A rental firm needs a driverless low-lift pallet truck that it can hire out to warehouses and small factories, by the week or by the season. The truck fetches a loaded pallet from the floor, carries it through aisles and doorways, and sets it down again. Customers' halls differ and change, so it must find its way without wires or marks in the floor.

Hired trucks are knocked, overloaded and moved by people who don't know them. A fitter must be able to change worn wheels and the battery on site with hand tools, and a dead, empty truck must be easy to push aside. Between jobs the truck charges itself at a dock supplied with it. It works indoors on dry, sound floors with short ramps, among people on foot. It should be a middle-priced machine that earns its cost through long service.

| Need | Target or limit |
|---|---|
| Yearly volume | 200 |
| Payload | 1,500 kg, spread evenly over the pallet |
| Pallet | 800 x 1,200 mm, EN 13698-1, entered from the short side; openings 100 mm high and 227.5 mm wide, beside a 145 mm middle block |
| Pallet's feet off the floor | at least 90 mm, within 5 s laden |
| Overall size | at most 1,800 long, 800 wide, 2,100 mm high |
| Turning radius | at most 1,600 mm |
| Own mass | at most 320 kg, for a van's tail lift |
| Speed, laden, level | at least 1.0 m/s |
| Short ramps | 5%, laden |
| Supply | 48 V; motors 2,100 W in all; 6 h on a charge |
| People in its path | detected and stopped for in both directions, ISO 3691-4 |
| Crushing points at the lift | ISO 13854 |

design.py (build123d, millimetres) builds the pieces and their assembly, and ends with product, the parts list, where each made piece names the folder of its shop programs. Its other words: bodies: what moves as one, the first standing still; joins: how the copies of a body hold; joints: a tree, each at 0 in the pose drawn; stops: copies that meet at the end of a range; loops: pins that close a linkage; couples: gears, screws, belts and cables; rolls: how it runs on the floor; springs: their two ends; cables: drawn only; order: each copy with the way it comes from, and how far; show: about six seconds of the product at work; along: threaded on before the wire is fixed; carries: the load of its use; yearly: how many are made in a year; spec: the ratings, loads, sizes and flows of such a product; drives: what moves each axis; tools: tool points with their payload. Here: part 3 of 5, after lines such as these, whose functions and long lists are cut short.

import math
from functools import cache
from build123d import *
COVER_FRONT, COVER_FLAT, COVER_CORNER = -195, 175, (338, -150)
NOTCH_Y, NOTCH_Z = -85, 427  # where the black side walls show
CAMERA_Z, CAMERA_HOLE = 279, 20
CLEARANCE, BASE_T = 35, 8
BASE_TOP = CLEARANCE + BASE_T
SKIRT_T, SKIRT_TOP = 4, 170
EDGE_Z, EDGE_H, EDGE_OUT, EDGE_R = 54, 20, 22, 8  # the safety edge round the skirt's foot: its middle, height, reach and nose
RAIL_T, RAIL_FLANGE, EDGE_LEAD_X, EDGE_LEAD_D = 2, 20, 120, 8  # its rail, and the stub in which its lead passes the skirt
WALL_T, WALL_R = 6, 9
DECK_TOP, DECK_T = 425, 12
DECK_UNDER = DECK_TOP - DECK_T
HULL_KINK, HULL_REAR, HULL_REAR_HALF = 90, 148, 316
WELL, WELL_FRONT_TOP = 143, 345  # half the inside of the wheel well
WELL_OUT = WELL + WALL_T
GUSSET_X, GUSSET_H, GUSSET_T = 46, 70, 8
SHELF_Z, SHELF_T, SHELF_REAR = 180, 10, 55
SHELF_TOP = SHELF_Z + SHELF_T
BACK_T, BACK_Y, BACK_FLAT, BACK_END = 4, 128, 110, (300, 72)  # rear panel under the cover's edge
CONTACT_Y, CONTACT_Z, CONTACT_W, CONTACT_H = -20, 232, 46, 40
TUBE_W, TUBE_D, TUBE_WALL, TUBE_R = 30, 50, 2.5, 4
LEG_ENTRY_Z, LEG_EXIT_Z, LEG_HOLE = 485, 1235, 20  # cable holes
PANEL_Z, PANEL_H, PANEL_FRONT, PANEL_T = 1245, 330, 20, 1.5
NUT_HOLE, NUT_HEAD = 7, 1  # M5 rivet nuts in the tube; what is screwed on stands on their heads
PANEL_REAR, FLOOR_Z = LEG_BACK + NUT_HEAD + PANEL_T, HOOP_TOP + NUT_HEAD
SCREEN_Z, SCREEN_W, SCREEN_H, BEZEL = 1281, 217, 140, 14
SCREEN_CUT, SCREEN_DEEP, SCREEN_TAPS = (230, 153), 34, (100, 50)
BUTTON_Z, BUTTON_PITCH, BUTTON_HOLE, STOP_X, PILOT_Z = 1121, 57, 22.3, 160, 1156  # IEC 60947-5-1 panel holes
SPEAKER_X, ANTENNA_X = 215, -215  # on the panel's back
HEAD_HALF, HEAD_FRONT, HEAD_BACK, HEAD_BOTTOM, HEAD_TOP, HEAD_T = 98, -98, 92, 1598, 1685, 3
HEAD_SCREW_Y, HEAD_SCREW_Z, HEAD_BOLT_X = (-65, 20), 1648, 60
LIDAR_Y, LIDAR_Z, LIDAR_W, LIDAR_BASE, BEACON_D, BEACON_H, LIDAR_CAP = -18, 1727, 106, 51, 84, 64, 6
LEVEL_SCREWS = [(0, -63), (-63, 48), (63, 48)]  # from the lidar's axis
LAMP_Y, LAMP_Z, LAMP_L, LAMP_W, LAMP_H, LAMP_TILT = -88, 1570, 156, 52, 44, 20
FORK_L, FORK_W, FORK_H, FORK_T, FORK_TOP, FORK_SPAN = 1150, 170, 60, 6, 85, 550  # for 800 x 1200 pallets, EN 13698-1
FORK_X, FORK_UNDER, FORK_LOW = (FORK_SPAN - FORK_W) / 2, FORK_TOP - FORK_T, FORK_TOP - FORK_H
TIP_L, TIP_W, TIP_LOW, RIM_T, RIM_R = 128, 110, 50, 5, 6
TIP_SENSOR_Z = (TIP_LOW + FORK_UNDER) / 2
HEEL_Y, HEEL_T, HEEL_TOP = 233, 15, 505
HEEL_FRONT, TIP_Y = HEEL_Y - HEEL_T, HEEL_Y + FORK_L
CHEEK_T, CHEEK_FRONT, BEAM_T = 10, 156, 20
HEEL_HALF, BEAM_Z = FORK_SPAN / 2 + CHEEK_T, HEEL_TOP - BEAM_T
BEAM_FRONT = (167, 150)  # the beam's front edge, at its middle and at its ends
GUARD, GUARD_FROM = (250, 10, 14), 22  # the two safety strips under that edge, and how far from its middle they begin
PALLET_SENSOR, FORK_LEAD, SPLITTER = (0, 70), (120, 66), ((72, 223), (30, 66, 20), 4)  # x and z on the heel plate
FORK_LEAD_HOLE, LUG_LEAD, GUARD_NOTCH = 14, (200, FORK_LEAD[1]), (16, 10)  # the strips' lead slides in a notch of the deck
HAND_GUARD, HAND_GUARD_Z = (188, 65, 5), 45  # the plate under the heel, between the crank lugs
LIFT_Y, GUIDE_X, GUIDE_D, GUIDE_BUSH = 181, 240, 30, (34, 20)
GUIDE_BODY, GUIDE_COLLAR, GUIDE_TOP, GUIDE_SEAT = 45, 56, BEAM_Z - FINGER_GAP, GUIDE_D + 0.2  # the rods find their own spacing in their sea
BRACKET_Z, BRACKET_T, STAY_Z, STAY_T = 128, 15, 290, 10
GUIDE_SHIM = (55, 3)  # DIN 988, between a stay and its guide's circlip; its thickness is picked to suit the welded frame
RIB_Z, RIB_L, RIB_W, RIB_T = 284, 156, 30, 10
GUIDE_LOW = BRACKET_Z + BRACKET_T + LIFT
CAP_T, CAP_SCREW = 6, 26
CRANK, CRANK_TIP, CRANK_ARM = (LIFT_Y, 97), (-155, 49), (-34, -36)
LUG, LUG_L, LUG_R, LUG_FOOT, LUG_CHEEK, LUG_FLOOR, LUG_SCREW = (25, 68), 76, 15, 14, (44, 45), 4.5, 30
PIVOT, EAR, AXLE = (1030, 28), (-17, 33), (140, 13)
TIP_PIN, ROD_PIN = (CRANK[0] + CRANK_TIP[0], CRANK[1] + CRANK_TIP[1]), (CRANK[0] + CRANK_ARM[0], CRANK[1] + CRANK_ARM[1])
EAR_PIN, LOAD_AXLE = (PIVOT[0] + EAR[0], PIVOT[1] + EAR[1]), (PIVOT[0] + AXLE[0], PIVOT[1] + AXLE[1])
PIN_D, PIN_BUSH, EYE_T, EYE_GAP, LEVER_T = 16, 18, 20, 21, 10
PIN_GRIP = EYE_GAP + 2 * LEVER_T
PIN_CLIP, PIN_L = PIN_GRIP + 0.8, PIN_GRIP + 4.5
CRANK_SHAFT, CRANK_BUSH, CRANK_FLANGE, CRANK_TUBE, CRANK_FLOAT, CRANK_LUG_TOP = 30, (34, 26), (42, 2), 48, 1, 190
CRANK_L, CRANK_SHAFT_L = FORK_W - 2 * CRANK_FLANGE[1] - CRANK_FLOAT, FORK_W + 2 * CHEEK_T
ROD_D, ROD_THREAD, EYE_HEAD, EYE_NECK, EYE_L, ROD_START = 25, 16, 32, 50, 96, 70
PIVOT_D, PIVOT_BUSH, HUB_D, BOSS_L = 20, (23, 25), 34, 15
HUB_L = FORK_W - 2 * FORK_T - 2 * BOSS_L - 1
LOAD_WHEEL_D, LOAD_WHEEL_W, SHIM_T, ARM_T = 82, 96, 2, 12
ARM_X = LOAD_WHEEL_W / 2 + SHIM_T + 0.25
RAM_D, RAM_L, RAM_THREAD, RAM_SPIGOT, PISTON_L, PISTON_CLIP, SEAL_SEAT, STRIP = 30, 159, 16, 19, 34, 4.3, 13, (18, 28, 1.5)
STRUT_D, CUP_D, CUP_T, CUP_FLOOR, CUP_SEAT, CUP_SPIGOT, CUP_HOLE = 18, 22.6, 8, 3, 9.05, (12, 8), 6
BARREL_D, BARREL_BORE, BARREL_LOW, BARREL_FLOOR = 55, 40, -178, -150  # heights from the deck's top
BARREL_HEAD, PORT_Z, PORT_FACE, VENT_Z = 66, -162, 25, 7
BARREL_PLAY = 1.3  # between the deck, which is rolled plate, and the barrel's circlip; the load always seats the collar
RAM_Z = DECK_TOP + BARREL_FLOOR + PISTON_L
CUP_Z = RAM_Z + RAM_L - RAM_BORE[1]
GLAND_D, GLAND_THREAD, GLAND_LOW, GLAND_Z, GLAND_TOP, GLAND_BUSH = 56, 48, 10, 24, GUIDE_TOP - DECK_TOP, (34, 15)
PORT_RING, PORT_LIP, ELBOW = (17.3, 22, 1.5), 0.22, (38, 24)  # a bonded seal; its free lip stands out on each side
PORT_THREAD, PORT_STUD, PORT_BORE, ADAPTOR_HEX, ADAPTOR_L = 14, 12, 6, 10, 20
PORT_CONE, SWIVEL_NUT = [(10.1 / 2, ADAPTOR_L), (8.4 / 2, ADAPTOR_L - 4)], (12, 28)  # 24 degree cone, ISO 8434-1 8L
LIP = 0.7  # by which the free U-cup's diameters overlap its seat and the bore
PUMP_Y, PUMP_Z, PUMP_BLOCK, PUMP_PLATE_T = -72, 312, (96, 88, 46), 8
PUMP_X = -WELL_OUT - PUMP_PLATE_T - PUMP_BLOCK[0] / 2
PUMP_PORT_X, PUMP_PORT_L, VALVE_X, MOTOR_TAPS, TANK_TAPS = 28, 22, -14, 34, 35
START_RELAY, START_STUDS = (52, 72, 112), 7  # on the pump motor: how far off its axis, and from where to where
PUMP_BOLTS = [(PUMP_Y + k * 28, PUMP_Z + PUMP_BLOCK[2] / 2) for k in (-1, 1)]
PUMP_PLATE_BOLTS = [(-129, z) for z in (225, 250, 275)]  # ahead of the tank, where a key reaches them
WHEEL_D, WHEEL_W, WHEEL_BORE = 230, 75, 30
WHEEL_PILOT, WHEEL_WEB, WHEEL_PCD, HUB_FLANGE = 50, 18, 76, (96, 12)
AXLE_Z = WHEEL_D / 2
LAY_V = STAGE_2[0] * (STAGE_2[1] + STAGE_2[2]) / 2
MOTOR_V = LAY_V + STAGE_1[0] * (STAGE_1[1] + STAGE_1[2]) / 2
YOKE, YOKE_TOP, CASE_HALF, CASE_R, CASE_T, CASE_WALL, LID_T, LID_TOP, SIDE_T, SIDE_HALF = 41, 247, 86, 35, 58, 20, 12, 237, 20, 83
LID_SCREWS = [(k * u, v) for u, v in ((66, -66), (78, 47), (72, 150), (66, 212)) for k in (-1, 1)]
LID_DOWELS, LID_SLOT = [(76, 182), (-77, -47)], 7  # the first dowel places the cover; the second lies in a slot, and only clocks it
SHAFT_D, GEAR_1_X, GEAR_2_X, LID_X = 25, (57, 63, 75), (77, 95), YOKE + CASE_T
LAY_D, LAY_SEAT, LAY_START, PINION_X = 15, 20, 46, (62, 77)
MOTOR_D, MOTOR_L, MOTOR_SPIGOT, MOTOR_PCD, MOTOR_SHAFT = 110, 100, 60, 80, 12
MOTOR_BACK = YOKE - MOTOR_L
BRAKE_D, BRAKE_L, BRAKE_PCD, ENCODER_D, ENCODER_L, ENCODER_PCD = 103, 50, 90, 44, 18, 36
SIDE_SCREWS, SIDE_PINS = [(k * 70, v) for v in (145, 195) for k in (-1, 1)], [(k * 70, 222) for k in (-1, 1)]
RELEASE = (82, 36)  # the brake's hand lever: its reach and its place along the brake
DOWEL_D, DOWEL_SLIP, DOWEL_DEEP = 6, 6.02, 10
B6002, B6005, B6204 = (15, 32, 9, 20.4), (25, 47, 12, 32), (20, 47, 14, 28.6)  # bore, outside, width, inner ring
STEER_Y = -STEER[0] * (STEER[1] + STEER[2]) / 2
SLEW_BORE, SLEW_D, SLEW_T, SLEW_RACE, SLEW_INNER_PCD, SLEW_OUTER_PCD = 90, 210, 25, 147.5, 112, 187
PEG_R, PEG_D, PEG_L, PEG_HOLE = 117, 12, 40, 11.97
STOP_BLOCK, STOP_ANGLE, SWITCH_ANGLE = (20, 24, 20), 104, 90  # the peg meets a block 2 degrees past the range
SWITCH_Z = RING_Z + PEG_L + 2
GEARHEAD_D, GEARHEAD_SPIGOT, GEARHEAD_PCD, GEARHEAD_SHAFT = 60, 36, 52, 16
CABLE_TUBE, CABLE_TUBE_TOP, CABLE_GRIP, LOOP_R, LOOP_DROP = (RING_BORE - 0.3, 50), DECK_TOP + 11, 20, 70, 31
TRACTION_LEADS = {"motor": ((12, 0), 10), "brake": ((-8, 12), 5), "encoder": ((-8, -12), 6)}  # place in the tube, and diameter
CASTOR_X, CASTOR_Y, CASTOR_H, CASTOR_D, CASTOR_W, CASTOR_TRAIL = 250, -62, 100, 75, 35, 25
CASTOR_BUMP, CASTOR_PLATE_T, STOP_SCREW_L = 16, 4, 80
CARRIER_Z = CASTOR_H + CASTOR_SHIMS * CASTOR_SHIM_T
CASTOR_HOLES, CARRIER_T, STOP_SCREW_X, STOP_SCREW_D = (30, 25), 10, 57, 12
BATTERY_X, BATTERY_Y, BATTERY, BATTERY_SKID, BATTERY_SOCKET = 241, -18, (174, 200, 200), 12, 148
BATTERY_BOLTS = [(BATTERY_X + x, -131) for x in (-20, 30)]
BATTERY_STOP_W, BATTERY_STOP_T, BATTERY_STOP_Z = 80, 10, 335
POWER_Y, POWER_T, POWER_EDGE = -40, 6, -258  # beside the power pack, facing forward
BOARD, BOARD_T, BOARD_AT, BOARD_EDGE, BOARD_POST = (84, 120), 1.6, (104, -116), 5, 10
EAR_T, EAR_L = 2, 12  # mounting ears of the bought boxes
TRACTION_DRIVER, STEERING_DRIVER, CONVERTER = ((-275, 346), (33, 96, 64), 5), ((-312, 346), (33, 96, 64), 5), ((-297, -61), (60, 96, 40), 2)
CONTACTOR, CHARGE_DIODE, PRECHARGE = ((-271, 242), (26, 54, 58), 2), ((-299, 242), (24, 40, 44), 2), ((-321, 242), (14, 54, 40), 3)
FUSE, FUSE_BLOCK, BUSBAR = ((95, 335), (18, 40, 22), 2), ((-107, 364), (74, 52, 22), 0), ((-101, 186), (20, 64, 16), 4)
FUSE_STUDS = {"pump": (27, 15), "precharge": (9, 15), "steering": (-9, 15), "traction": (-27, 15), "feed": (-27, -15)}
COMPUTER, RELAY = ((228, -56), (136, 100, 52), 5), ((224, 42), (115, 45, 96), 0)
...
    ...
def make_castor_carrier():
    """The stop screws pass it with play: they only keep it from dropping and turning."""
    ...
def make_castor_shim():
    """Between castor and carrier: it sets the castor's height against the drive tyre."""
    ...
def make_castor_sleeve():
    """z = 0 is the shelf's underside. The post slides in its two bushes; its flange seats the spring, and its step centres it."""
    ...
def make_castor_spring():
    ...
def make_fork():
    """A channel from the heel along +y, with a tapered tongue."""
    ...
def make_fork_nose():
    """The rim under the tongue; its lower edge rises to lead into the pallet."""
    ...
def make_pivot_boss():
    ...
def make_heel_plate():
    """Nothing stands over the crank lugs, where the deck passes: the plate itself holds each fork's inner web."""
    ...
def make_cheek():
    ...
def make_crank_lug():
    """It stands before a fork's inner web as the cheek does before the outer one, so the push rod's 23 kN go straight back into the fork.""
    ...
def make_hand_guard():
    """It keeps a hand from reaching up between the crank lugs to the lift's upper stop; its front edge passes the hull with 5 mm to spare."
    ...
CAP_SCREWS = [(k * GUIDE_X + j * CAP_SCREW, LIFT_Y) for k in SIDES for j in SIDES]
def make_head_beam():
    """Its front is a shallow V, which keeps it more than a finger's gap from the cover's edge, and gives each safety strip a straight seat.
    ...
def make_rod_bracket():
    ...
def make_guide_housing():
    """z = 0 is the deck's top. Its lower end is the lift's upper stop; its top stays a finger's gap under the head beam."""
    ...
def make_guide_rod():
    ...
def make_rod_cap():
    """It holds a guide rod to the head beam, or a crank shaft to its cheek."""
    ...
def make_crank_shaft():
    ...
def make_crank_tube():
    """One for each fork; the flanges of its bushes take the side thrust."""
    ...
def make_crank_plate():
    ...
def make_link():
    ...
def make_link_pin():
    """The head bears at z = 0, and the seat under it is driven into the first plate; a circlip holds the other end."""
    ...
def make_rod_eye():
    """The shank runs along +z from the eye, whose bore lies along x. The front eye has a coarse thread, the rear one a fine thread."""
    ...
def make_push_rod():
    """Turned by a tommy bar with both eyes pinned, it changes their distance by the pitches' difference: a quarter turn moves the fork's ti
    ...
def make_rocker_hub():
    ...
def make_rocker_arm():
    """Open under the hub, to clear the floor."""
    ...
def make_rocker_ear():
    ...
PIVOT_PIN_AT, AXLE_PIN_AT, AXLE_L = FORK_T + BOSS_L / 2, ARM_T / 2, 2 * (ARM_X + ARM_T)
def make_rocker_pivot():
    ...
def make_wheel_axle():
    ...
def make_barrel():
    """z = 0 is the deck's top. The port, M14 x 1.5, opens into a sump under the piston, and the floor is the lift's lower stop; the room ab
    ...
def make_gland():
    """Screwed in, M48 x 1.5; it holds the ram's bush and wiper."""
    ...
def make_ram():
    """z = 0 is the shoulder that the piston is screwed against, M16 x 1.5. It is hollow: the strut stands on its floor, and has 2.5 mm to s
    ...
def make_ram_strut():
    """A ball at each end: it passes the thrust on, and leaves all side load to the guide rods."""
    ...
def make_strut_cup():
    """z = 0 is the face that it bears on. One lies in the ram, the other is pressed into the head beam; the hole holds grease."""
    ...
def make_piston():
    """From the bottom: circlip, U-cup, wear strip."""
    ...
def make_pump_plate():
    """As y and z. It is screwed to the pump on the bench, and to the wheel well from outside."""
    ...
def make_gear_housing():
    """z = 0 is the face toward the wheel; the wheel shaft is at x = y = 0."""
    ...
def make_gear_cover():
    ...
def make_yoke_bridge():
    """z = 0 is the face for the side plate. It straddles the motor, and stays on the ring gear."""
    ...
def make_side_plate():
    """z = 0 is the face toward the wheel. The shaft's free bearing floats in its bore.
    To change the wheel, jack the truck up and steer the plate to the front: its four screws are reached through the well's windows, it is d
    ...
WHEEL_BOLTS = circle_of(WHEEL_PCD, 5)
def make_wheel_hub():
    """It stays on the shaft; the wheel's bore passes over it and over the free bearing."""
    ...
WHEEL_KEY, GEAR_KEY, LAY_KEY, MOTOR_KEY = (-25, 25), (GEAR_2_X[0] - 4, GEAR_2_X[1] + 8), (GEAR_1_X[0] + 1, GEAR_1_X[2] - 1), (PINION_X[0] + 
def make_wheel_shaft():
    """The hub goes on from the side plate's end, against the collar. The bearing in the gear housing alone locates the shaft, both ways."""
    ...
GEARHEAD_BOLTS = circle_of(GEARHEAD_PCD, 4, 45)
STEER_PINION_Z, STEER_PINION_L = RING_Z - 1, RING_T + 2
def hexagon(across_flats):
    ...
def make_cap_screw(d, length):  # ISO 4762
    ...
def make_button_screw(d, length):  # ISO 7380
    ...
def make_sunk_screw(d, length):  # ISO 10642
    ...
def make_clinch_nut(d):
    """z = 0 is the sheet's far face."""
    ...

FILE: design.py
def make_rivet_nut():
    """M5, with a flat head; z = 0 is the tube's face."""
    with BuildPart() as nut:
        revolve(stepped(-12, (NUT_HOLE, 0), (10, NUT_HEAD)), Axis.Z)  # the fold behind the wall is left off
        revolve(stepped(-12, (5, -6.5), (5.6, NUT_HEAD)), Axis.Z, mode=Mode.SUBTRACT)
    return nut.part


def make_cover_sleeve():
    """It takes the screw's force, and leaves the cover room to grow; z = 0 is the cover's face."""
    with BuildPart() as sleeve:
        revolve(stepped(-SKIRT_IN, (8, 0), (15, 1)), Axis.Z)
        Hole(6.2 / 2)
    return sleeve.part


def make_shoulder_screw():  # ISO 7379
    with BuildPart() as screw:
        revolve(stepped(-STOP_SCREW_L - 16, (10, -STOP_SCREW_L), (STOP_SCREW_D, 0), (18, 9)), Axis.Z)
        chamfer(rims(screw, (10, -STOP_SCREW_L - 16), (18, 9)), 1)
        extrude(Plane.XY.offset(9) * hexagon(6), -5, mode=Mode.SUBTRACT)
    return screw.part


@cache
def make_nut(d, across_flats, high):
    with BuildPart() as nut:
        extrude(hexagon(across_flats), high)
        Hole(d / 2)
    return nut.part


@cache
def make_ring(bore, outside, long):
    """A washer, shim, wrapped bush, wear ring or fixing ring."""
    with BuildPart() as ring:
        Cylinder(outside / 2, long, align=UP)
        Hole(bore / 2)
    return ring.part


def make_flanged_bush():
    """z = 0 is the face under its flange."""
    (seat, long), (flange, thick) = CRANK_BUSH, CRANK_FLANGE
    with BuildPart() as bush:
        revolve(stepped(thick - long, (seat, 0), (flange, thick)), Axis.Z)
        Hole((CRANK_SHAFT + 0.06) / 2)
    return bush.part


def make_dowel(d, length):  # ISO 2338 and ISO 8734
    with BuildPart() as pin:
        Cylinder(d / 2, length, align=UP)
        chamfer(pin.edges().filter_by(GeomType.CIRCLE), 0.6)
    return pin.part


def make_spring_pin(length):  # ISO 8752
    with BuildPart() as pin:
        Cylinder(5 / 2, length)
        chamfer(pin.edges().filter_by(GeomType.CIRCLE), 0.4)
        Hole(3 / 2)
        Box(5, 0.5, length, align=(Align.MIN, Align.CENTER, Align.CENTER), mode=Mode.SUBTRACT)
    return pin.part


@cache
def make_circlip(d):  # DIN 471
    floor, thickness, wide, lug = CIRCLIPS[d]
    gap = 0.2 * d
    with BuildPart() as clip:
        with BuildSketch():
            with Locations((0, 0.2 * wide)):
                Circle(floor / 2 + 0.8 * wide)
            Rectangle(gap + 2 * lug, floor, align=(Align.CENTER, Align.MAX))
            Circle(floor / 2 + lug, mode=Mode.INTERSECT)
            Circle(floor / 2, mode=Mode.SUBTRACT)
            Rectangle(gap, 2 * floor, align=(Align.CENTER, Align.MAX), mode=Mode.SUBTRACT)
        extrude(amount=thickness)
    return clip.part

def make_key(shaft_d, width, start, end, round_ends=True):  # DIN 6885, as it lies in its shaft
    with BuildPart() as key:
        with BuildSketch(Plane.YZ.offset(shaft_d / 2 - KEYWAYS[width][0])):
            with Locations((0, (start + end) / 2)):
                SlotOverall(end - start, width, rotation=90) if round_ends else Rectangle(width, end - start)
        extrude(amount=min(width, 7))
    return key.part


def make_inner_ring(size):
    return make_ring(size[0], size[3], size[2])


def make_outer_ring(size):
    return make_ring(size[3] + 0.6, size[1], size[2])


def make_lip_seal(bore, outside, high):
    """A shaft seal, U-cup or wiper: its lip opens toward +z."""
    lip = (outside - bore) / 8
    with BuildPart() as seal:
        Cylinder(outside / 2, high, align=UP)
        Hole(bore / 2)
        add(on(0, 0, high / 2) * make_ring(bore + 3 * lip, outside - 3 * lip, high), mode=Mode.SUBTRACT)
    return seal.part


def make_wear_strip():
    low, high, thickness = STRIP
    with BuildPart() as ring:
        add(make_ring(BARREL_BORE - 2 * thickness, BARREL_BORE - 0.06, high - low))
        Box(2, BARREL_BORE, high - low, align=(Align.CENTER, Align.MAX, Align.MIN), mode=Mode.SUBTRACT)
    return ring.part


def make_hex_bolt(d, length):  # ISO 4017
    with BuildPart() as bolt:
        extrude(hexagon(10), 4)
        Cylinder(d / 2, length, align=DOWN)
        chamfer(rims(bolt, (d, -length)), d / 10)
    return bolt.part


def make_standoff(d, across_flats, long):
    """Male and female; its stud points down from z = 0."""
    with BuildPart() as post:
        extrude(hexagon(across_flats), long)
        Cylinder(d / 2, 6, align=DOWN)
        with Locations((0, 0, long)):
            Hole(d / 2, long - 2)
    return post.part


@cache
def make_grommet(hole=LEG_HOLE, wall=TUBE_WALL):
    with BuildPart() as grommet:
        revolve(stepped(-wall - 1.5, (hole + 1.8, -wall), (hole, 0), (hole + 3, 1.5)), Axis.Z)
        Hole(hole / 2 - 1.5)
    return grommet.part


def make_cable_grip():
    """Split, and squeezed on the three cables by the tube; z = 0 is the tube's top."""
    with BuildPart() as grip:
        revolve(stepped(-CABLE_GRIP, (CABLE_TUBE[1] + 0.6, 0), (CABLE_TUBE[1] + 8, 2)), Axis.Z)
        for at, d in TRACTION_LEADS.values():
            extrude(holes(d, [at]), CABLE_GRIP, both=True, mode=Mode.SUBTRACT)
    return grip.part


# ---------------------------------------------------------------- bought units
def make_drive_tyre():
    with BuildPart() as tyre:
        Cylinder(WHEEL_D / 2, WHEEL_W)
        fillet(tyre.edges().filter_by(GeomType.CIRCLE), 6)
        Hole(WHEEL_D / 2 - 22)
    return tyre.part


def make_drive_wheel():
    rim = WHEEL_D - 44
    with BuildPart() as wheel:
        Cylinder(rim / 2, WHEEL_W)
        with Locations(*(on(0, 0, k * WHEEL_WEB / 2, Z * k) for k in SIDES)):
            Cylinder(rim / 2 - 10, WHEEL_W, align=UP, mode=Mode.SUBTRACT)
        Hole(WHEEL_PILOT / 2)
        extrude(holes(CLEAR[8], WHEEL_BOLTS), WHEEL_W, both=True, mode=Mode.SUBTRACT)
    return wheel.part


def make_load_wheel():
    half = LOAD_WHEEL_W / 2
    with BuildPart() as wheel:
        Cylinder(LOAD_WHEEL_D / 2, LOAD_WHEEL_W)
        fillet(wheel.edges().filter_by(GeomType.CIRCLE), 4)
        revolve(stepped(-half, (B6204[1] - NIP, B6204[2] - half), (40, half - B6204[2]), (B6204[1] - NIP, half)), Axis.Z, mode=Mode.SUBTRACT)
    return wheel.part


BRAKE_BOLTS, ENCODER_BOLTS, ROTOR_D = circle_of(BRAKE_PCD, 3, 90), circle_of(ENCODER_PCD, 2), 15
BRAKE_KEY = (MOTOR_BACK - 19, MOTOR_BACK - 3)


def make_traction_motor():
    """z = 0 is its flange."""
    with BuildPart() as motor:
        revolve(stepped(-MOTOR_L, (MOTOR_D, 12 - MOTOR_L), (MOTOR_D - 4, -14), (MOTOR_D, 0), (MOTOR_SPIGOT - PLAY, 3)), Axis.Z)
        with Locations((0, MOTOR_D / 2 - 3, -YOKE)):
            Box(30, 12, 30)  # socket
        Hole((ROTOR_D + 0.1) / 2)
        extrude(holes(6, circle_of(MOTOR_PCD, 4, 45)), -12, mode=Mode.SUBTRACT)
        extrude(Plane.XY.offset(-MOTOR_L) * holes(5, BRAKE_BOLTS), 12, mode=Mode.SUBTRACT)
    return motor.part


def make_traction_rotor():
    """z is measured from the wheel's middle, like the gears'."""
    with BuildPart() as rotor:
        revolve(stepped(MOTOR_BACK - BRAKE_L - 12, (ROTOR_D, PINION_X[0]), (MOTOR_SHAFT, PINION_X[1] + 3)), Axis.Z)
        chamfer(rims(rotor, (MOTOR_SHAFT, PINION_X[1] + 3)), LEAD_IN)
        revolve(groove(MOTOR_SHAFT, PINION_X[1]), Axis.Z, mode=Mode.SUBTRACT)
        add(key_seat(MOTOR_SHAFT, 4, *MOTOR_KEY), mode=Mode.SUBTRACT)
        add(key_seat(ROTOR_D, 5, *BRAKE_KEY), mode=Mode.SUBTRACT)
    return rotor.part


def make_brake():
    """Friction plate, three spacers, armature and magnet, from the motor's back along +z."""
    with BuildPart() as brake:
        revolve(stepped(0, (BRAKE_D, 7), (BRAKE_D - 20, 15), (BRAKE_D, BRAKE_L)), Axis.Z)
        add(on(0, 0, 7) * make_ring(1, BRAKE_D, 8), mode=Mode.SUBTRACT)
        extrude(holes(10, BRAKE_BOLTS), BRAKE_L)
        with Locations(on(0, 0, RELEASE[1], X)):  # the hand release, drawn as one with the magnet
            Cylinder(8 / 2, RELEASE[0], align=UP)
        with Locations(on(RELEASE[0], 0, RELEASE[1], X)):
            Cylinder(16 / 2, 18, align=DOWN)
        with Locations((BRAKE_D / 2 + 3, 0, BRAKE_L)):
            Box(12, 20, BRAKE_L - RELEASE[1] - 5, align=DOWN)  # the switch that the lever opens
        Hole(24 / 2)
        extrude(holes(CLEAR[5], BRAKE_BOLTS), BRAKE_L, mode=Mode.SUBTRACT)
        extrude(Plane.XY.offset(BRAKE_L) * holes(3, ENCODER_BOLTS), -10, mode=Mode.SUBTRACT)
    return brake.part


def make_brake_disc():
    """With its keyed hub."""
    with BuildPart() as disc:
        Cylinder(76 / 2, 7.4)
        Cylinder(23 / 2, 18)
        Hole((ROTOR_D - NIP) / 2)
        extrude(keyway(ROTOR_D, 5), 9, both=True, mode=Mode.SUBTRACT)
    return disc.part


def make_encoder():
    with BuildPart() as encoder:
        Cylinder(ENCODER_D / 2, ENCODER_L, align=UP)
        revolve(stepped(0, (ROTOR_D + 1, 3), (28, 13)), Axis.Z, mode=Mode.SUBTRACT)
        extrude(holes(CLEAR[3], ENCODER_BOLTS), ENCODER_L, mode=Mode.SUBTRACT)
    return encoder.part


def roller_track(gap):
    """The V in which the crossed rollers run."""
    race, middle = SLEW_RACE / 2 + gap, SLEW_T / 2
    return Plane.XZ * outline([(0, 0), (race, 0), (race, middle - 7), (race + 7, middle), (race, middle + 7), (race, SLEW_T), (0, SLEW_T)])


def make_slew_outer():
    with BuildPart() as ring:
        Cylinder(SLEW_D / 2, SLEW_T, align=UP)
        revolve(roller_track(0.05), Axis.Z, mode=Mode.SUBTRACT)
        with Locations(*((x, y, SLEW_T) for x, y in SLEW_OUTER)):
            CounterBoreHole(CLEAR[8] / 2, 14 / 2, 8.6)
    return ring.part


def make_slew_inner():
    with BuildPart() as ring:
        revolve(roller_track(-0.05), Axis.Z)
        Hole(SLEW_BORE / 2)
        extrude(holes(8, SLEW_INNER), SLEW_T, mode=Mode.SUBTRACT)
    return ring.part


def make_steering_motor():
    """Planetary head, angle stage, motor and encoder; z = 0 is the head's flange."""
    with BuildPart() as motor:
        revolve(stepped(-3, (GEARHEAD_SPIGOT, 0), (GEARHEAD_D, 32)), Axis.Z)
        with BuildSketch(Plane.YZ.offset(28)):
            with Locations((0, 60)):
                RectangleRounded(56, 56, 6)
        extrude(amount=-150)
        with Locations(on(-122, 0, 60, -X)):
            Cylinder(24, 26, align=UP)
        with Locations((-100, 28, 60)):
            Box(26, 20, 26)  # socket
        Cylinder(22.1 / 2, 2 * 24, mode=Mode.SUBTRACT)
        extrude(holes(5, GEARHEAD_BOLTS), 10, mode=Mode.SUBTRACT)
    return motor.part


STEER_KEY = (2, STEER_PINION_L - 2)


def make_steering_shaft():
    """z = 0 is the pinion's underside."""
    with BuildPart() as bar:
        revolve(stepped(-4, (GEARHEAD_SHAFT, STEER_PINION_L), (22, DECK_UNDER - STEER_PINION_Z + 23.9)), Axis.Z)
        chamfer(rims(bar, (GEARHEAD_SHAFT, -4)), LEAD_IN)
        revolve(groove(GEARHEAD_SHAFT, -1.1), Axis.Z, mode=Mode.SUBTRACT)
        add(key_seat(GEARHEAD_SHAFT, 5, *STEER_KEY), mode=Mode.SUBTRACT)
    return bar.part


def make_castor_plate():
    with BuildPart() as plate:
        with BuildSketch():
            RectangleRounded(*CASTOR_PLATE, 8)
            add(holes(CLEAR[8], CASTOR_BOLTS), mode=Mode.SUBTRACT)
        extrude(amount=-CASTOR_PLATE_T)
        revolve(stepped(-18, (24, -14), (16, -CASTOR_PLATE_T)), Axis.Z)  # king pin
    return plate.part


def make_castor_fork():
    axle = (CASTOR_TRAIL, CASTOR_D / 2 - CASTOR_H)
    with BuildPart() as fork:
        revolve(stepped(-22, (56, -CASTOR_PLATE_T - 0.1)), Axis.Z)
        revolve(stepped(-18.1, (24.2, -13.9), (16.1, -CASTOR_PLATE_T)), Axis.Z, mode=Mode.SUBTRACT)
        leg = outline([(-16, -18), (-16, -30), (axle[0] - 8, axle[1] - 12, 10), (axle[0] + 14, axle[1] - 12, 10), (axle[0] + 10, -30), (16, -18)])
        for k in SIDES:
            extrude(Plane.YZ.offset(k * (CASTOR_W / 2 + 3)) * leg, 2, both=True)
        extrude(Plane.YZ * holes(12, [axle]), CASTOR_W / 2 + 8, both=True)
    return fork.part


def make_castor_wheel():
    with BuildPart() as wheel:
        Cylinder(CASTOR_D / 2, CASTOR_W)
        fillet(wheel.edges().filter_by(GeomType.CIRCLE), 4)
        Cylinder(12, CASTOR_W + 1.8)
        Hole(12.1 / 2)
    return wheel.part


PUMP_MOTOR_BOLTS, TANK_BOLTS = ([(i * at, j * at) for i in SIDES for j in SIDES] for at in (MOTOR_TAPS, TANK_TAPS))


def make_pump_block():
    """Gear pump and valves; z = 0 is the tank's flange."""
    wide, deep, high = PUMP_BLOCK
    with BuildPart() as block:
        Box(wide, deep, high, align=UP)
        with Locations(on(20, -deep / 2, high / 2, -Y)):
            Cylinder(8, 12, align=UP)  # relief valve
        with Locations(on(VALVE_X, -deep / 2, high / 2, -Y)):
            Hole(20 / 2, 24)
        extrude(Plane.YZ.offset(wide / 2) * holes(8, [(y - PUMP_Y, z - PUMP_Z) for y, z in PUMP_BOLTS]), -18, mode=Mode.SUBTRACT)
        extrude(Plane.XY.offset(high) * holes(6, PUMP_MOTOR_BOLTS), -14, mode=Mode.SUBTRACT)
        extrude(holes(5, TANK_BOLTS), 12, mode=Mode.SUBTRACT)
        with Locations(on(PUMP_PORT_X, deep / 2, high / 2, Y)):  # straight fitting on the pressure port
            Cylinder(8, PUMP_PORT_L, align=UP)
    return block.part


def make_pump_motor():
    with BuildPart() as motor:
        with BuildSketch():
            RectangleRounded(84, 84, 8)
            add(holes(CLEAR[6], PUMP_MOTOR_BOLTS), mode=Mode.SUBTRACT)
        extrude(amount=10)
        revolve(stepped(10, (80, 132), (72, 146)), Axis.Z)
        extrude(Plane.XY.offset(146) * holes(8, [(-15, 0), (15, 0)]), 8)  # terminals
        out, low, high = START_RELAY
        with Locations((out, 0, low)):
            Cylinder(15, high - low, align=UP)  # start relay
        extrude(Plane.XY.offset(high) * holes(6, [(out, k * START_STUDS) for k in SIDES]), 8)  # its two studs
    return motor.part


def make_oil_tank():
    with BuildPart() as tank:
        Cylinder(43, 112, align=DOWN)
        fillet(tank.edges().group_by(Axis.Z)[0], 8)
        with BuildSketch():
            RectangleRounded(87, 87, 8)
            add(holes(CLEAR[5], TANK_BOLTS), mode=Mode.SUBTRACT)
        extrude(amount=-4)
        with Locations((0, 0, -3)):
            Cylinder(40.5, 106, align=DOWN, mode=Mode.SUBTRACT)
        with Locations(on(0, -40.5, -16, -Y)):
            Cylinder(9, 14, align=UP)  # filler and breather
    return tank.part


def make_lowering_valve():
    """The knob at its end lets the forks down by hand."""
    with BuildPart() as valve:
        revolve(stepped(-20, (20, 0), (24, 6), (32, 36), (16, 42), (6, 45), (14, 52)), Axis.Z)
    return valve.part


def make_port_adaptor():
    """A straight stud, ISO 9974 form A: z = 0 is its solid shoulder, which bears on the bonded seal."""
    with BuildPart() as adaptor:
        revolve(stepped(-PORT_STUD, (PORT_THREAD, 0), (PORT_RING[1], 2), (PORT_THREAD, ADAPTOR_L)), Axis.Z)
        extrude(Plane.XY.offset(2) * hexagon(19), ADAPTOR_HEX - 2)
        revolve(Plane.XZ * outline([(0, ADAPTOR_L), *PORT_CONE, (0, PORT_CONE[1][1])]), Axis.Z, mode=Mode.SUBTRACT)
        Hole(PORT_BORE / 2)
    return adaptor.part


def make_hose_fitting():
    """An elbow, on the adaptor's z. Its swivel nut, drawn as one with it, draws its cone into the adaptor's at any angle; toward +x is a thread for the hose's nut."""
    (out, up), (low, high), (mouth, tip) = ELBOW, SWIVEL_NUT, PORT_CONE
    with BuildPart() as fitting:
        extrude(Plane.XY.offset(low) * hexagon(17), high - low)
        revolve(stepped(low, (PORT_THREAD, ADAPTOR_L + 2)), Axis.Z, mode=Mode.SUBTRACT)
        revolve(Plane.XZ * outline([(0, tip[1]), tip, mouth, (mouth[0], high), (0, high)]), Axis.Z)
        revolve(stepped(high, (16, out + 9)), Axis.Z)
        extrude(Plane.YZ * holes(PORT_THREAD, [(0, out)]), up)
        extrude(Plane.YZ * holes(5, [(0, out)]), up, mode=Mode.SUBTRACT)
        extrude(Plane.XY.offset(out + 3) * holes(PORT_BORE, [(0, 0)]), -out, mode=Mode.SUBTRACT)
    return fitting.part


def make_battery():
    """It slides in on two skids; two feet at its front are screwed to the shelf."""
    wide, deep, high = BATTERY
    with BuildPart() as pack:
        with Locations((0, 0, BATTERY_SKID)):
            Box(wide, deep, high, align=UP)
        fillet(pack.edges().filter_by(Axis.Z), 6)
        with Locations(*((k * (wide / 2 - 7), 0, 0) for k in SIDES)):
            Box(14, deep - 20, BATTERY_SKID, align=UP)
        bolts = [(x - BATTERY_X, y - BATTERY_Y) for x, y in BATTERY_BOLTS]
        for x, y in bolts:
            extrude(Plane.YZ.offset(x) * outline([(y - 9, 0), (y + 20, 0), (y + 20, 20), (y + 10, 20), (y + 10, 3), (y - 9, 3)]), 11, both=True)
        extrude(holes(CLEAR[6], bolts), 3, mode=Mode.SUBTRACT)
        with Locations((-20, -deep / 2, BATTERY_SOCKET)):
            Box(48, 32, 24)  # power socket
        with Locations((-20, -deep / 2, 80)):
            Box(70, 36, 12)  # handle
            Box(54, 24, 12, mode=Mode.SUBTRACT)
    return pack.part


def make_box(box, fins=0, studs=False):
    """A bought box with two mounting ears; sockets or studs stand on its top, fins along its +x side."""
    _, (wide, long, high), sockets = box
    with BuildPart() as case:
        Box(wide, long, high, align=UP)
        fillet(case.edges().filter_by(Axis.Z), 2)
        with BuildSketch():
            RectangleRounded(0.6 * wide, long + 2 * EAR_L, 2)
            add(holes(CLEAR[4], ears(((0, 0), box[1]))), mode=Mode.SUBTRACT)
        extrude(amount=EAR_T)
        if fins:
            with Locations(*((wide / 2, 0, high * (k + 1) / (fins + 1)) for k in range(fins))):
                Box(12, long, 4, mode=Mode.SUBTRACT)
        if sockets:
            with Locations(*((0, long * ((k + 0.5) / sockets - 0.5), high) for k in range(sockets))):
                Cylinder(4, 8, align=UP) if studs else Box(14, 0.6 * long / sockets, 8, align=UP)
    return case.part


def make_fuse_block():
    """Four bolt-in fuses between a common bar and four studs."""
    with BuildPart() as block:
        add(make_box(FUSE_BLOCK))
        extrude(Plane.XY.offset(FUSE_BLOCK[1][2]) * holes(6, FUSE_STUDS.values()), 8)
    return block.part


def make_safety_relay():
    with BuildPart() as relay:
        add(make_box(RELAY))
        with Locations(*((-RELAY[1][0] / 2, y, z) for y, z in RELAY_SOCKETS.values())):
            Box(16, 14, 10)
    return relay.part


def along_skirt(corners):
    """A section, drawn outward from the skirt's face and up from the floor, swept round the front from one side wall to the other."""
    _, *bends, _ = skirt_line()
    plan = outline([(-HULL_INSIDE, NOTCH_Y), *((*p, r) for p, r in zip(bends, cover_radii(SKIRT_IN))), (HULL_INSIDE, NOTCH_Y)])
    with BuildPart() as swept:
        sweep(Plane((HULL_INSIDE, NOTCH_Y, 0), x_dir=X, z_dir=-Y) * outline(corners), Wire(plan.edges().sort_by(Axis.Y)[:-1]))
    return swept.part


def make_edge_rail():
    """An angle: it lies against the skirt, and is screwed to the base plate from below."""
    low, top = CLEARANCE - RAIL_T, EDGE_Z + EDGE_H / 2
    with BuildPart() as rail:
        add(along_skirt([(-RAIL_FLANGE, low), (RAIL_T, low, RAIL_T), (RAIL_T, top), (0, top), (0, CLEARANCE), (-RAIL_FLANGE, CLEARANCE)]))
        extrude(holes(CLEAR[5], edge_screws()), CLEARANCE, mode=Mode.SUBTRACT)
        with Locations(edge_lead()):
            Cylinder(EDGE_LEAD_D / 2, 4 * RAIL_T, mode=Mode.SUBTRACT)
    return rail.part


def make_safety_edge():
    """Its switching chamber is left undrawn."""
    low, top = EDGE_Z - EDGE_H / 2, EDGE_Z + EDGE_H / 2
    with BuildPart() as edge:
        add(along_skirt([(RAIL_T, low), (EDGE_OUT, low, EDGE_R), (EDGE_OUT, top, EDGE_R), (RAIL_T, top)]))
        with Locations(edge_lead() * Location((0, 0, -RAIL_T))):
            Cylinder(EDGE_LEAD_D / 2, RAIL_T + SKIRT_T + 2, align=UP)
    return edge.part


def make_safety_strip():
    """z = 0 is its adhesive back."""
    long, wide, high = GUARD
    with BuildPart() as guard:
        extrude(Plane.YZ * outline([(-wide / 2, 0), (wide / 2, 0), (wide / 2, high, 4), (-wide / 2, high, 4)]), long / 2, both=True)
    return guard.part


def make_scanner():
    _, _, deep = SCANNER[1]
    with BuildPart() as scanner:
        add(make_box(SCANNER))
        with Locations(on(SCANNER[1][0] / 2, 0, deep - 19, X)):
            Cylinder(18.5, 40, align=UP)
    return scanner.part


def make_safety_scanner():
    """It stands on z = 0 and looks toward -y; its M12 socket is sunk into its right side."""
    with BuildPart() as scanner:
        with BuildSketch():
            RectangleRounded(SCAN_W, SCAN_W, SCAN_R)
        extrude(amount=SCAN_BODY)
        with Locations((0, 0, SCAN_BODY)):
            Cone(SCAN_HOOD[0] / 2, SCAN_HOOD[1] / 2, SCAN_H - SCAN_BODY, align=UP)
        with BuildSketch(Plane.YZ.offset(SCAN_W / 2)):
            with Locations(SCAN_SOCKET):
                Circle(18 / 2)
                Circle(12 / 2, mode=Mode.SUBTRACT)
        extrude(amount=-SCAN_SOCKET_DEEP, mode=Mode.SUBTRACT)
        extrude(holes(5, SCAN_BOLTS), SCAN_TAP_DEEP, mode=Mode.SUBTRACT)
        extrude(holes(STAND_PIN_HOLE, STAND_PINS), STAND_PIN_OUT, mode=Mode.SUBTRACT)
    return scanner.part


def make_camera():
    with BuildPart() as camera:
        add(make_box(CAMERA))
        Cylinder(CAMERA_HOLE / 2 - 1.5, -COVER_FRONT - WELL_OUT - 2, align=UP)
    return camera.part


def make_sensor():
    """An M12 barrel; z = 0 is its face."""
    with BuildPart() as sensor:
        revolve(stepped(-SENSOR_L, (9, 8 - SENSOR_L), (SENSOR_D, 0)), Axis.Z)
    return sensor.part


CONTACT_POLES = [k * (CONTACT_H / 4 + 1) for k in SIDES]


def make_contact_block():
    with BuildPart() as block:
        with BuildSketch():
            RectangleRounded(CONTACT_W + 30, CONTACT_H + 4, 4)
            add(holes(CLEAR[4], [(y - CONTACT_Y, 0) for y, _ in CONTACT_SCREWS]), mode=Mode.SUBTRACT)
        extrude(amount=2)
        with BuildSketch():
            RectangleRounded(CONTACT_W - 8, CONTACT_H - 8, 3)
        extrude(amount=-WALL_T - 8)
        Box(CONTACT_W, 3.6, 4, align=UP)  # a rib keeps the contacts from turning
        extrude(holes(CLEAR[5], [(0, z) for z in CONTACT_POLES]), 4 * WALL_T, both=True, mode=Mode.SUBTRACT)
    return block.part


def make_contact():
    with BuildPart() as contact:
        with BuildSketch():
            RectangleRounded(CONTACT_W, CONTACT_H / 2 - 2, 2)
        extrude(amount=2)
        Cylinder(5 / 2, 26, align=DOWN)  # terminal stud
    return contact.part


SCREEN_BOLTS = [(i * SCREEN_TAPS[0], j * SCREEN_TAPS[1]) for i in SIDES for j in SIDES]


def make_screen():
    """z = 0 is the panel's face."""
    with BuildPart() as screen:
        with BuildSketch():
            RectangleRounded(SCREEN_W + 2 * BEZEL, SCREEN_H + 2 * BEZEL, 5)
        extrude(amount=5)
        with BuildSketch():
            RectangleRounded(*SCREEN_CUT, 3)
        extrude(amount=-SCREEN_DEEP)
        with Locations((0, 0, 4)):
            Box(SCREEN_W + 2.4, SCREEN_H + 2.4, 1, align=UP, mode=Mode.SUBTRACT)
        extrude(Plane.XY.offset(-SCREEN_DEEP) * holes(4, SCREEN_BOLTS), 10, mode=Mode.SUBTRACT)
    return screen.part


def make_screen_glass():
    with BuildPart() as glass:
        Box(SCREEN_W, SCREEN_H, 1, align=UP)
    return glass.part


def make_operator(d, collar, high, deep):
    """Body of a button, lamp, sounder or antenna for one panel hole; z = 0 is the panel's face."""
    with BuildPart() as body:
        revolve(stepped(-deep, (0.8 * d, -14), (d, 0), (collar, high)), Axis.Z)
        chamfer(rims(body, (collar, high)), min(1, high / 3))
    return body.part


def make_lens(d, high):
    with BuildPart() as lens:
        Cylinder(d / 2, high, align=UP)
        fillet(rims(lens, (d, high)), min(d / 4, high * 0.7))
    return lens.part


def make_mushroom():
    with BuildPart() as head:
        revolve(stepped(0, (20, 8), (40, 24)), Axis.Z)
        fillet(rims(head, (40, 24)), 7)
    return head.part


def make_lidar():
    with BuildPart() as lidar:
        with BuildSketch():
            RectangleRounded(LIDAR_W, LIDAR_W, 14)
        extrude(amount=LIDAR_BASE)
        chamfer(lidar.edges().group_by(Axis.Z)[-1], 8)
        extrude(holes(5, LIDAR_BOLTS), 10, mode=Mode.SUBTRACT)
    return lidar.part


def make_disc(d, high):
    with BuildPart() as disc:
        Cylinder(d / 2, high, align=UP)
    return disc.part


def make_line_lamp():
    """It shines toward -z."""
    with BuildPart() as lamp:
        with BuildSketch(Plane.YZ):
            RectangleRounded(LAMP_W, LAMP_H, 7)
        extrude(amount=LAMP_L / 2, both=True)
        with Locations((0, 0, LAMP_H / 2)), GridLocations(10, 0, 13, 1):
            Box(4, LAMP_W, 12, mode=Mode.SUBTRACT)  # cooling fins
        for k in SIDES:
            with Locations(on(k * LAMP_L / 2, 0, 0, X * k)):
                Hole(6 / 2, 12)
    return lamp.part


def make_lamp_lens():
    with BuildPart() as lens:
        extrude(Plane.YZ * holes(36, [(0, 7)]), LAMP_L / 2 - 10, both=True)
        split(bisect_by=Plane.XY, keep=Keep.BOTTOM)
    return lens.part


# ---------------------------------------------------------------- places
FORKS = [k * FORK_X for k in SIDES]
LEVERS = (-PIN_GRIP / 2, EYE_GAP / 2)  # where the two plates of a pin joint begin
MOTOR_Z, LAY_Z = AXLE_Z + MOTOR_V, AXLE_Z + LAY_V
POWER_FACE, LAMP_PLACE = POWER_Y - POWER_T, Location((0, LAMP_Y, LAMP_Z), (-LAMP_TILT, 0, 0))
PIN_PLACES = [on(k * (FORK_X - PIN_GRIP / 2), y, z, X * k) for y, z in (LUG, TIP_PIN, ROD_PIN, EAR_PIN) for k in SIDES]
CASTORS, CARRIERS, SLEEVES = ([on(k * CASTOR_X, CASTOR_Y, z) for k in SIDES] for z in (CASTOR_H, CARRIER_Z, SHELF_Z))
GUARDS = [on(0, BEAM_FRONT[0], BEAM_Z, -Z, Vector(k * HEEL_HALF, BEAM_FRONT[1] - BEAM_FRONT[0])) * Location((GUARD_FROM + GUARD[0] / 2, -k * GUARD[1] / 2, 0)) for k in SIDES]
KEEPERS = [on(k * HEEL_HALF, *CRANK, X * k, Z) for k in SIDES]
CAPS = [*(on(x, y, HEEL_TOP) for x, y in GUIDES), *KEEPERS]
CASTOR_AXLES = [(k * CASTOR_X, CASTOR_Y + CASTOR_TRAIL, CASTOR_D / 2) for k in SIDES]
BUTTONS = [on(k * BUTTON_PITCH, PANEL_FRONT, BUTTON_Z, -Y) for k in (-1, 0, 1)]
STOP_BUTTON, PILOT = on(STOP_X, PANEL_FRONT, BUTTON_Z, -Y), on(0, PANEL_FRONT, PILOT_Z, -Y)
SOUNDER, ANTENNA = (on(x, PANEL_REAR, PANEL_Z, Y) for x in (SPEAKER_X, ANTENNA_X))
COVER_PLACES = [*cover_screws(0), *top_screws(0)]
COVER_NUTS = [place * on(0, 0, 0, -Z) for place in [*cover_screws(SKIRT_IN + SKIRT_T), *top_screws(SKIRT_IN + BACK_T)]]
HOOP_NUTS, HEAD_NUTS = sum(hoop_nuts(), []), [on(k * (FLOOR_HALF - HEAD_T), y, HEAD_SCREW_Z, X * -k) for k in SIDES for y in HEAD_SCREW_Y]
BEHIND_PANEL = on(0, 0, -PANEL_T, -Z)
LEVEL_PLACES = [(x, LIDAR_Y + y) for x, y in LEVEL_SCREWS]
STEER_SENSORS = [on(x, y, SWITCH_Z, -Z) for x, y in STEER_SWITCHES]
STEER_STOPS = [Location((0, 0, DECK_UNDER - STOP_BLOCK[2]), (0, 0, 90 + k * STOP_ANGLE)) * Location((PEG_R, 0, 0)) for k in SIDES]
LIFT_SENSORS = [on(x, CHEEK_FRONT - 2, z, Y) for x, z in LIFT_SWITCHES]
TIP_SENSORS = [on(x, TIP_Y, TIP_SENSOR_Z, Y) for x in FORKS]
HEEL_GROMMETS = [on(k * FORK_LEAD[0], HEEL_FRONT, FORK_LEAD[1], -Y) for k in SIDES]
LUG_GROMMETS = [on(k * (FORK_X - FORK_W / 2 - CHEEK_T), *LUG_LEAD, X * -k) for k in SIDES]


def rise(z):
    return Location((0, 0, z))


def on_axle(x, height=AXLE_Z):
    """On a shaft of the drive unit, keyway up."""
    return on(x, 0, height, X, Z)


def on_deck(box, across=False):
    return on(*box[0], DECK_TOP, Z, Y if across else X)


def on_wall(box, y, across=False):
    return on(box[0][0], y, box[0][1], -Y, Z if across else X)


def ear_screws(place, box):
    return [place * Location((u, v, EAR_T)) for u, v in ears(((0, 0), box[1]))]


DECK_BOXES = {"Computer": (on_deck(COMPUTER), COMPUTER), "Safety relay": (on_deck(RELAY), RELAY), "Router": (on_deck(ROUTER, True), ROUTER), "Attitude sensor": (on_deck(IMU, True), IMU),
              "Converter": (on_deck(CONVERTER), CONVERTER)}
POWER_BOXES = {name: (on_wall(box, POWER_FACE), box) for name, box in (("Traction driver", TRACTION_DRIVER), ("Steering driver", STEERING_DRIVER), ("Contactor", CONTACTOR), ("Charge diode", CHARGE_DIODE), ("Precharge unit", PRECHARGE))}
FRONT_BOXES = {name: (on_wall(box, -WELL_OUT, True), box) for name, box in (("Scanner", SCANNER), ("Camera", CAMERA), ("Fuse holder", FUSE), ("Fuse block", FUSE_BLOCK), ("Minus busbar", BUSBAR))}
SPLITTER_PLACE = on_wall(SPLITTER, HEEL_FRONT)

if __name__ == "__main__":
    shelf, foot, fork, nose, boss, cheek = make_shelf(), make_hoop_foot(), make_fork(), make_fork_nose(), make_pivot_boss(), make_cheek()
    lug, stay, bracket, housing, guide_rod, rod_cap = make_link_lug(), make_guide_stay(), make_rod_bracket(), make_guide_housing(), make_guide_rod(), make_rod_cap()
    crank_lug, crank_shaft, crank_tube, crank_bush = make_crank_lug(), make_crank_shaft(), make_crank_tube(), make_flanged_bush()
    crank_plate, link, pin, eye, push_rod = make_crank_plate(), make_link(), make_link_pin(), make_rod_eye(), make_push_rod()
    hub, arm, ear, pivot, axle, load_wheel = make_rocker_hub(), make_rocker_arm(), make_rocker_ear(), make_rocker_pivot(), make_wheel_axle(), make_load_wheel()
    carrier, sleeve, spring, post, stop_screw = make_castor_carrier(), make_castor_sleeve(), make_castor_spring(), make_castor_post(), make_shoulder_screw()
    castor_plate, castor_fork, castor_wheel, castor_shim = make_castor_plate(), make_castor_fork(), make_castor_wheel(), make_castor_shim()
    cup, guard, scanner_screw = make_strut_cup(), make_safety_strip(), make_sunk_screw(5, 35)
    sensor, sensor_nut, dowel, lid_screw, pump_screw = make_sensor(), make_nut(SENSOR_D, 17, 4), make_dowel(DOWEL_D, 16), make_sunk_screw(5, 20), make_sunk_screw(8, 20)
    rib, stop, cover_sleeve, rivet_nut = make_hull_rib(), make_steering_stop(), make_cover_sleeve(), make_rivet_nut()
    pivot_pin, axle_pin, board_post = make_spring_pin(30), make_spring_pin(35), make_standoff(3, 5.5, BOARD_POST)
    button, lens, clamp, grommet, contact = make_operator(22, 30, 5, 45), make_lens(22, 3), make_screen_clamp(), make_grommet(), make_contact()
    well_wall, gusset, pin_bush = make_well_wall(), make_deck_gusset(), make_ring(PIN_D + 0.02, PIN_BUSH, EYE_T)
    link_way = Vector(0, TIP_PIN[0] - LUG[0], TIP_PIN[1] - LUG[1]).normalized()
    wheel_bearings = [on(x + k * LOAD_WHEEL_W / 2, *LOAD_AXLE, X * -k) for x in FORKS for k in SIDES]
    lay_bearings = [on_axle(x, LAY_Z) for x in (LAY_START, LID_X)]
    piston = on(0, LIFT_Y, RAM_Z - PISTON_L)
    cylinder, steering, brake = on(0, LIFT_Y, DECK_TOP), on(0, STEER_Y, STEER_PINION_Z, Z, Y), on(MOTOR_BACK, 0, MOTOR_Z, -X, -Y)
    port = cylinder * on(-PORT_FACE, 0, PORT_Z, -X, Z)
    assembly = Compound(children=[
        on(0, 0, CLEARANCE) * make_base_plate(),  # Base plate-1
        *[on(x, 0, 0, X) * well_wall for x in (-WELL_OUT, WELL)],  # Well wall
        on(0, -WELL, 0, -Y) * make_well_front(),  # Well front-1
        on(0, 0, 0) * make_hull(),  # Hull-1
        on(0, 0, 0) * make_skirt(),  # Skirt-1
        on(SKIRT_STAY_X, -WELL_OUT, SKIRT_STAY_Z) * make_skirt_stay(),  # Skirt stay-1
        on(0, 0, 0) * make_edge_rail(),  # Edge rail-1
        on(0, 0, 0) * make_safety_edge(),  # Safety edge-1
        *[on(x, y, CLEARANCE - RAIL_T, -Z) * make_button_screw(5, 10) for x, y in edge_screws()],  # Edge screw
        *[on(x, LUG[0], BASE_TOP) * lug for x in FORKS],  # Link lug
        *[on(x, y, CLEARANCE, -Z) * make_cap_screw(8, 20) for x, y in LUG_SCREWS],  # Lug screw
        on(0, 0, SHELF_TOP, -Z, -X) * shelf,  # Shelf-1
        on(0, 0, SHELF_Z) * shelf,  # Shelf-2
        on(0, 0, DECK_UNDER) * make_deck(),  # Deck-1
        *[on(k * GUSSET_X - GUSSET_T / 2, HULL_REAR, DECK_UNDER, X) * gusset for k in SIDES],  # Deck gusset
        on(-GUIDE_X, LIFT_Y, STAY_Z + STAY_T, -Z, -X) * stay,  # Guide stay-1
        on(GUIDE_X, LIFT_Y, STAY_Z) * stay,  # Guide stay-2
        *[on(k * WELL_OUT, REAR_INSIDE, RIB_Z + RIB_W / 2, -Y, X * k) * rib for k in SIDES],  # Hull rib
        on(BATTERY_X, REAR_INSIDE, BATTERY_STOP_Z) * make_battery_stop(),  # Battery stop-1
        *[place * stop for place in STEER_STOPS],  # Steering stop
        on(0, 0, 0) * make_rear_panel(),  # Rear panel-1
        on(0, 0, 0) * make_cover(),  # Cover-1
        *[place * make_clinch_nut(6) for place in COVER_NUTS],  # Cover nut
        *[place * cover_sleeve for place in COVER_PLACES],  # Cover sleeve
        *[place * rise(1) * make_button_screw(6, 14) for place in COVER_PLACES],  # Cover screw

        *[on(x, y, DECK_TOP) * housing for x, y in GUIDES],  # Guide housing
        *[on(x, y, z, Z * k) * make_ring(GUIDE_D + 0.06, *GUIDE_BUSH) for x, y in GUIDES for z, k in ((GUIDE_LOW + 1, 1), (GUIDE_TOP - 1, -1))],  # Guide bush
        *[on(x, y, STAY_Z, -Z) * make_ring(GUIDE_BODY + 0.1, *GUIDE_SHIM) for x, y in GUIDES],  # Guide shim
        *[on(x, y, STAY_Z - GUIDE_SHIM[1] - 0.1, -Z, -X) * make_circlip(GUIDE_BODY) for x, y in GUIDES],  # Guide circlip
        cylinder * make_barrel(),  # Barrel-1
        cylinder * make_gland(),  # Gland-1
        cylinder * rise(GLAND_LOW + 1) * make_ring(RAM_D + 0.06, *GLAND_BUSH),  # Gland bush-1
        cylinder * rise(GLAND_TOP - 5) * make_lip_seal(RAM_D, RAM_D + 8, 5),  # Wiper-1
        cylinder * on(0, 0, -DECK_T - BARREL_PLAY, -Z, Y) * make_circlip(BARREL_D),  # Barrel circlip-1
        port * make_ring(*PORT_RING),  # Port seal-1
        port * rise(-PORT_LIP) * make_ring(14.7, PORT_RING[0], PORT_RING[2] + 2 * PORT_LIP),  # Port seal lip-1
        port * rise(PORT_RING[2]) * make_port_adaptor(),  # Port adaptor-1
        port * rise(PORT_RING[2]) * make_hose_fitting(),  # Hose fitting-1
        on(0, LIFT_Y, RAM_Z) * make_ram(),  # Ram-1
        piston * make_piston(),  # Piston-1
        piston * on(0, 0, SEAL_SEAT, -Z) * make_lip_seal(RAM_D - LIP, BARREL_BORE + LIP, 7),  # Piston seal-1
        piston * rise(STRIP[0]) * make_wear_strip(),  # Wear strip-1
        piston * rise(PISTON_CLIP + 0.1) * make_circlip(RAM_D),  # Piston circlip-1
        on(0, LIFT_Y, CUP_Z) * cup,  # Strut cup-1
        on(0, LIFT_Y, BEAM_Z, -Z) * cup,  # Strut cup-2
        on(0, LIFT_Y, CUP_Z + CUP_FLOOR) * make_ram_strut(),  # Ram strut-1
        on(PUMP_X, PUMP_Y, PUMP_Z) * make_pump_block(),  # Pump block-1
        on(PUMP_X, PUMP_Y, PUMP_Z + PUMP_BLOCK[2]) * make_pump_motor(),  # Pump motor-1
        *[on(PUMP_X + x, PUMP_Y + y, PUMP_Z + PUMP_BLOCK[2] + 10) * make_cap_screw(6, 20) for x, y in PUMP_MOTOR_BOLTS],  # Pump motor screw
        on(PUMP_X, PUMP_Y, PUMP_Z) * make_oil_tank(),  # Oil tank-1
        *[on(PUMP_X + x, PUMP_Y + y, PUMP_Z - 4, -Z) * make_cap_screw(5, 12) for x, y in TANK_BOLTS],  # Tank screw
        on(PUMP_X + VALVE_X, PUMP_Y - PUMP_BLOCK[1] / 2, PUMP_Z + PUMP_BLOCK[2] / 2, -Y) * make_lowering_valve(),  # Lowering valve-1
        on(-WELL_OUT - PUMP_PLATE_T, 0, 0, X) * make_pump_plate(),  # Pump plate-1
        *[on(-WELL_OUT - 0.04, y, z, X) * pump_screw for y, z in PUMP_BOLTS],  # Pump screw
        *[on(-WELL_OUT - PUMP_PLATE_T, y, z, -X) * make_cap_screw(6, 14) for y, z in PUMP_PLATE_BOLTS],  # Pump plate screw

        on(0, HEEL_Y, 0, -Y) * make_heel_plate(),  # Heel plate-1
        *[on(x, 0, 0, X) * cheek for x in (-HEEL_HALF, HEEL_HALF - CHEEK_T)],  # Cheek
        *[on(k * (FORK_X - (FORK_W + CHEEK_T) / 2) - CHEEK_T / 2, 0, 0, X) * crank_lug for k in SIDES],  # Crank lug
        on(0, HEEL_FRONT, HAND_GUARD_Z) * make_hand_guard(),  # Hand guard-1
        on(0, 0, BEAM_Z) * make_head_beam(),  # Head beam-1
        *[place * guard for place in GUARDS],  # Safety strip
        on(-GUIDE_X, LIFT_Y, BRACKET_Z + BRACKET_T, -Z, -X) * bracket,  # Rod bracket-1
        on(GUIDE_X, LIFT_Y, BRACKET_Z) * bracket,  # Rod bracket-2
        *[on(x, HEEL_Y, 0) * fork for x in FORKS],  # Fork
        *[on(x, TIP_Y - TIP_L, 0) * nose for x in FORKS],  # Fork nose
        *[on(x + k * (FORK_W / 2 - FORK_T), *PIVOT, X * -k) * boss for x in FORKS for k in SIDES],  # Pivot boss
        *[on(x, y, BRACKET_Z) * guide_rod for x, y in GUIDES],  # Guide rod
        *[place * rod_cap for place in CAPS],  # Rod cap
        *[place * rise(CAP_T) * make_cap_screw(10, 20) for place in CAPS],  # Rod screw
        *[on(x, y, HEEL_TOP + CAP_T) * make_cap_screw(6, 20) for x, y in CAP_SCREWS],  # Cap screw
        *[place * rise(-CRANK_SHAFT_L) * crank_shaft for place in KEEPERS],  # Crank shaft
        *[place * on(k * CAP_SCREW, 0, CAP_T) * make_cap_screw(6, 14) for place in KEEPERS for k in SIDES],  # Keeper screw
        *[on(x - CRANK_L / 2, *CRANK, X) * crank_tube for x in FORKS],  # Crank tube
        *[on(x + offset, *CRANK, X) * crank_plate for x in FORKS for offset in LEVERS],  # Crank plate
        *[on(x + k * CRANK_L / 2, *CRANK, X * k) * crank_bush for x in FORKS for k in SIDES],  # Crank bush
        *[on(x - EYE_T / 2, *LUG, X, link_way) * link for x in FORKS],  # Link
        *[on(x - EYE_T / 2, *at, X) * pin_bush for x in FORKS for at in (LUG, TIP_PIN)],  # Link bush
        *[place * pin for place in PIN_PLACES],  # Link pin
        *[place * rise(PIN_CLIP + 0.05) * make_circlip(PIN_D) for place in PIN_PLACES],  # Pin circlip
        *[on(x, ROD_PIN[0] + ROD_START, ROD_PIN[1], Y) * push_rod for x in FORKS],  # Push rod
        *[on(x, *ROD_PIN, Y) * eye for x in FORKS],  # Rod eye
        *[on(x, *EAR_PIN, -Y) * eye for x in FORKS],  # Fine rod eye
        *[on(x, *ROD_PIN, Y) * rise(ROD_START - 8) * make_nut(ROD_THREAD, 24, 8) for x in FORKS],  # Rod nut
        *[on(x, *EAR_PIN, -Y) * rise(ROD_START - 8) * make_nut(ROD_THREAD, 24, 8) for x in FORKS],  # Fine rod nut
        *[on(x - EYE_T / 2, *at, X) * pin_bush for x in FORKS for at in (ROD_PIN, EAR_PIN)],  # Eye bush
        *[on(x - HUB_L / 2, *PIVOT, X) * hub for x in FORKS],  # Rocker hub
        *[on(x + offset, *PIVOT, X) * arm for x in FORKS for offset in (-ARM_X - ARM_T, ARM_X)],  # Rocker arm
        *[on(x + offset, *PIVOT, X) * ear for x in FORKS for offset in LEVERS],  # Rocker ear
        *[on(x + k * (HUB_L / 2 - LEAD_IN), *PIVOT, X * -k) * make_ring(PIVOT_D + 0.06, *PIVOT_BUSH) for x in FORKS for k in SIDES],  # Rocker bush
        *[on(x - FORK_W / 2, *PIVOT, X) * pivot for x in FORKS],  # Rocker pivot
        *[on(x - FORK_W / 2 + PIVOT_PIN_AT, *PIVOT) * pivot_pin for x in FORKS],  # Pivot pin
        *[on(x - AXLE_L / 2, *LOAD_AXLE, X) * axle for x in FORKS],  # Wheel axle
        *[on(x - AXLE_L / 2 + AXLE_PIN_AT, *LOAD_AXLE) * axle_pin for x in FORKS],  # Axle pin
        *[on(x, *LOAD_AXLE, X) * load_wheel for x in FORKS],  # Load wheel
        *[place * make_inner_ring(B6204) for place in wheel_bearings],  # Load bearing inner
        *[place * make_outer_ring(B6204) for place in wheel_bearings],  # Load bearing outer
        *[place * rise(-SHIM_T) * make_ring(PIVOT_D + 0.1, 28, SHIM_T) for place in wheel_bearings],  # Wheel shim
        *[place * sensor for place in TIP_SENSORS],  # Tip sensor
        *[place * rise(-RIM_T - 4) * sensor_nut for place in TIP_SENSORS],  # Tip sensor nut
        on(PALLET_SENSOR[0], HEEL_Y, PALLET_SENSOR[1], Y) * sensor,  # Pallet sensor-1
        on(PALLET_SENSOR[0], HEEL_FRONT, PALLET_SENSOR[1], -Y) * sensor_nut,  # Pallet sensor nut-1
        *[place * make_grommet(FORK_LEAD_HOLE, HEEL_T) for place in HEEL_GROMMETS],  # Heel grommet
        *[place * make_grommet(FORK_LEAD_HOLE, CHEEK_T) for place in LUG_GROMMETS],  # Lug grommet
        SPLITTER_PLACE * make_box(SPLITTER),  # Sensor splitter-1
        *[place * make_cap_screw(4, 8) for place in ear_screws(SPLITTER_PLACE, SPLITTER)],  # Splitter screw
        *[place * sensor for place in LIFT_SENSORS],  # Lift switch
        *[on(x, HULL_REAR, z, Y) * sensor_nut for x, z in LIFT_SWITCHES],  # Lift switch nut

        on(YOKE, 0, AXLE_Z, X) * make_gear_housing(),  # Gear housing-1
        on(LID_X, 0, AXLE_Z, X) * make_gear_cover(),  # Gear cover-1
        *[on(LID_X + LID_T, u, AXLE_Z + v, X) * lid_screw for u, v in LID_SCREWS],  # Gear cover screw
        *[on(LID_X - 7.5, u, AXLE_Z + v, X) * dowel for u, v in LID_DOWELS],  # Cover dowel
        on(-YOKE, 0, AXLE_Z, -X, -Y) * make_side_plate(),  # Side plate-1
        on(-YOKE, 0, AXLE_Z, X) * make_yoke_bridge(),  # Yoke bridge-1
        *[on(-YOKE - SIDE_T, u, AXLE_Z + v, -X) * make_cap_screw(8, 35) for u, v in SIDE_SCREWS],  # Side plate screw
        *[on(7.5 - YOKE, u, AXLE_Z + v, -X) * dowel for u, v in SIDE_PINS],  # Side plate dowel
        on_axle(0) * make_wheel_shaft(),  # Wheel shaft-1
        on_axle(0) * make_wheel_hub(),  # Wheel hub-1
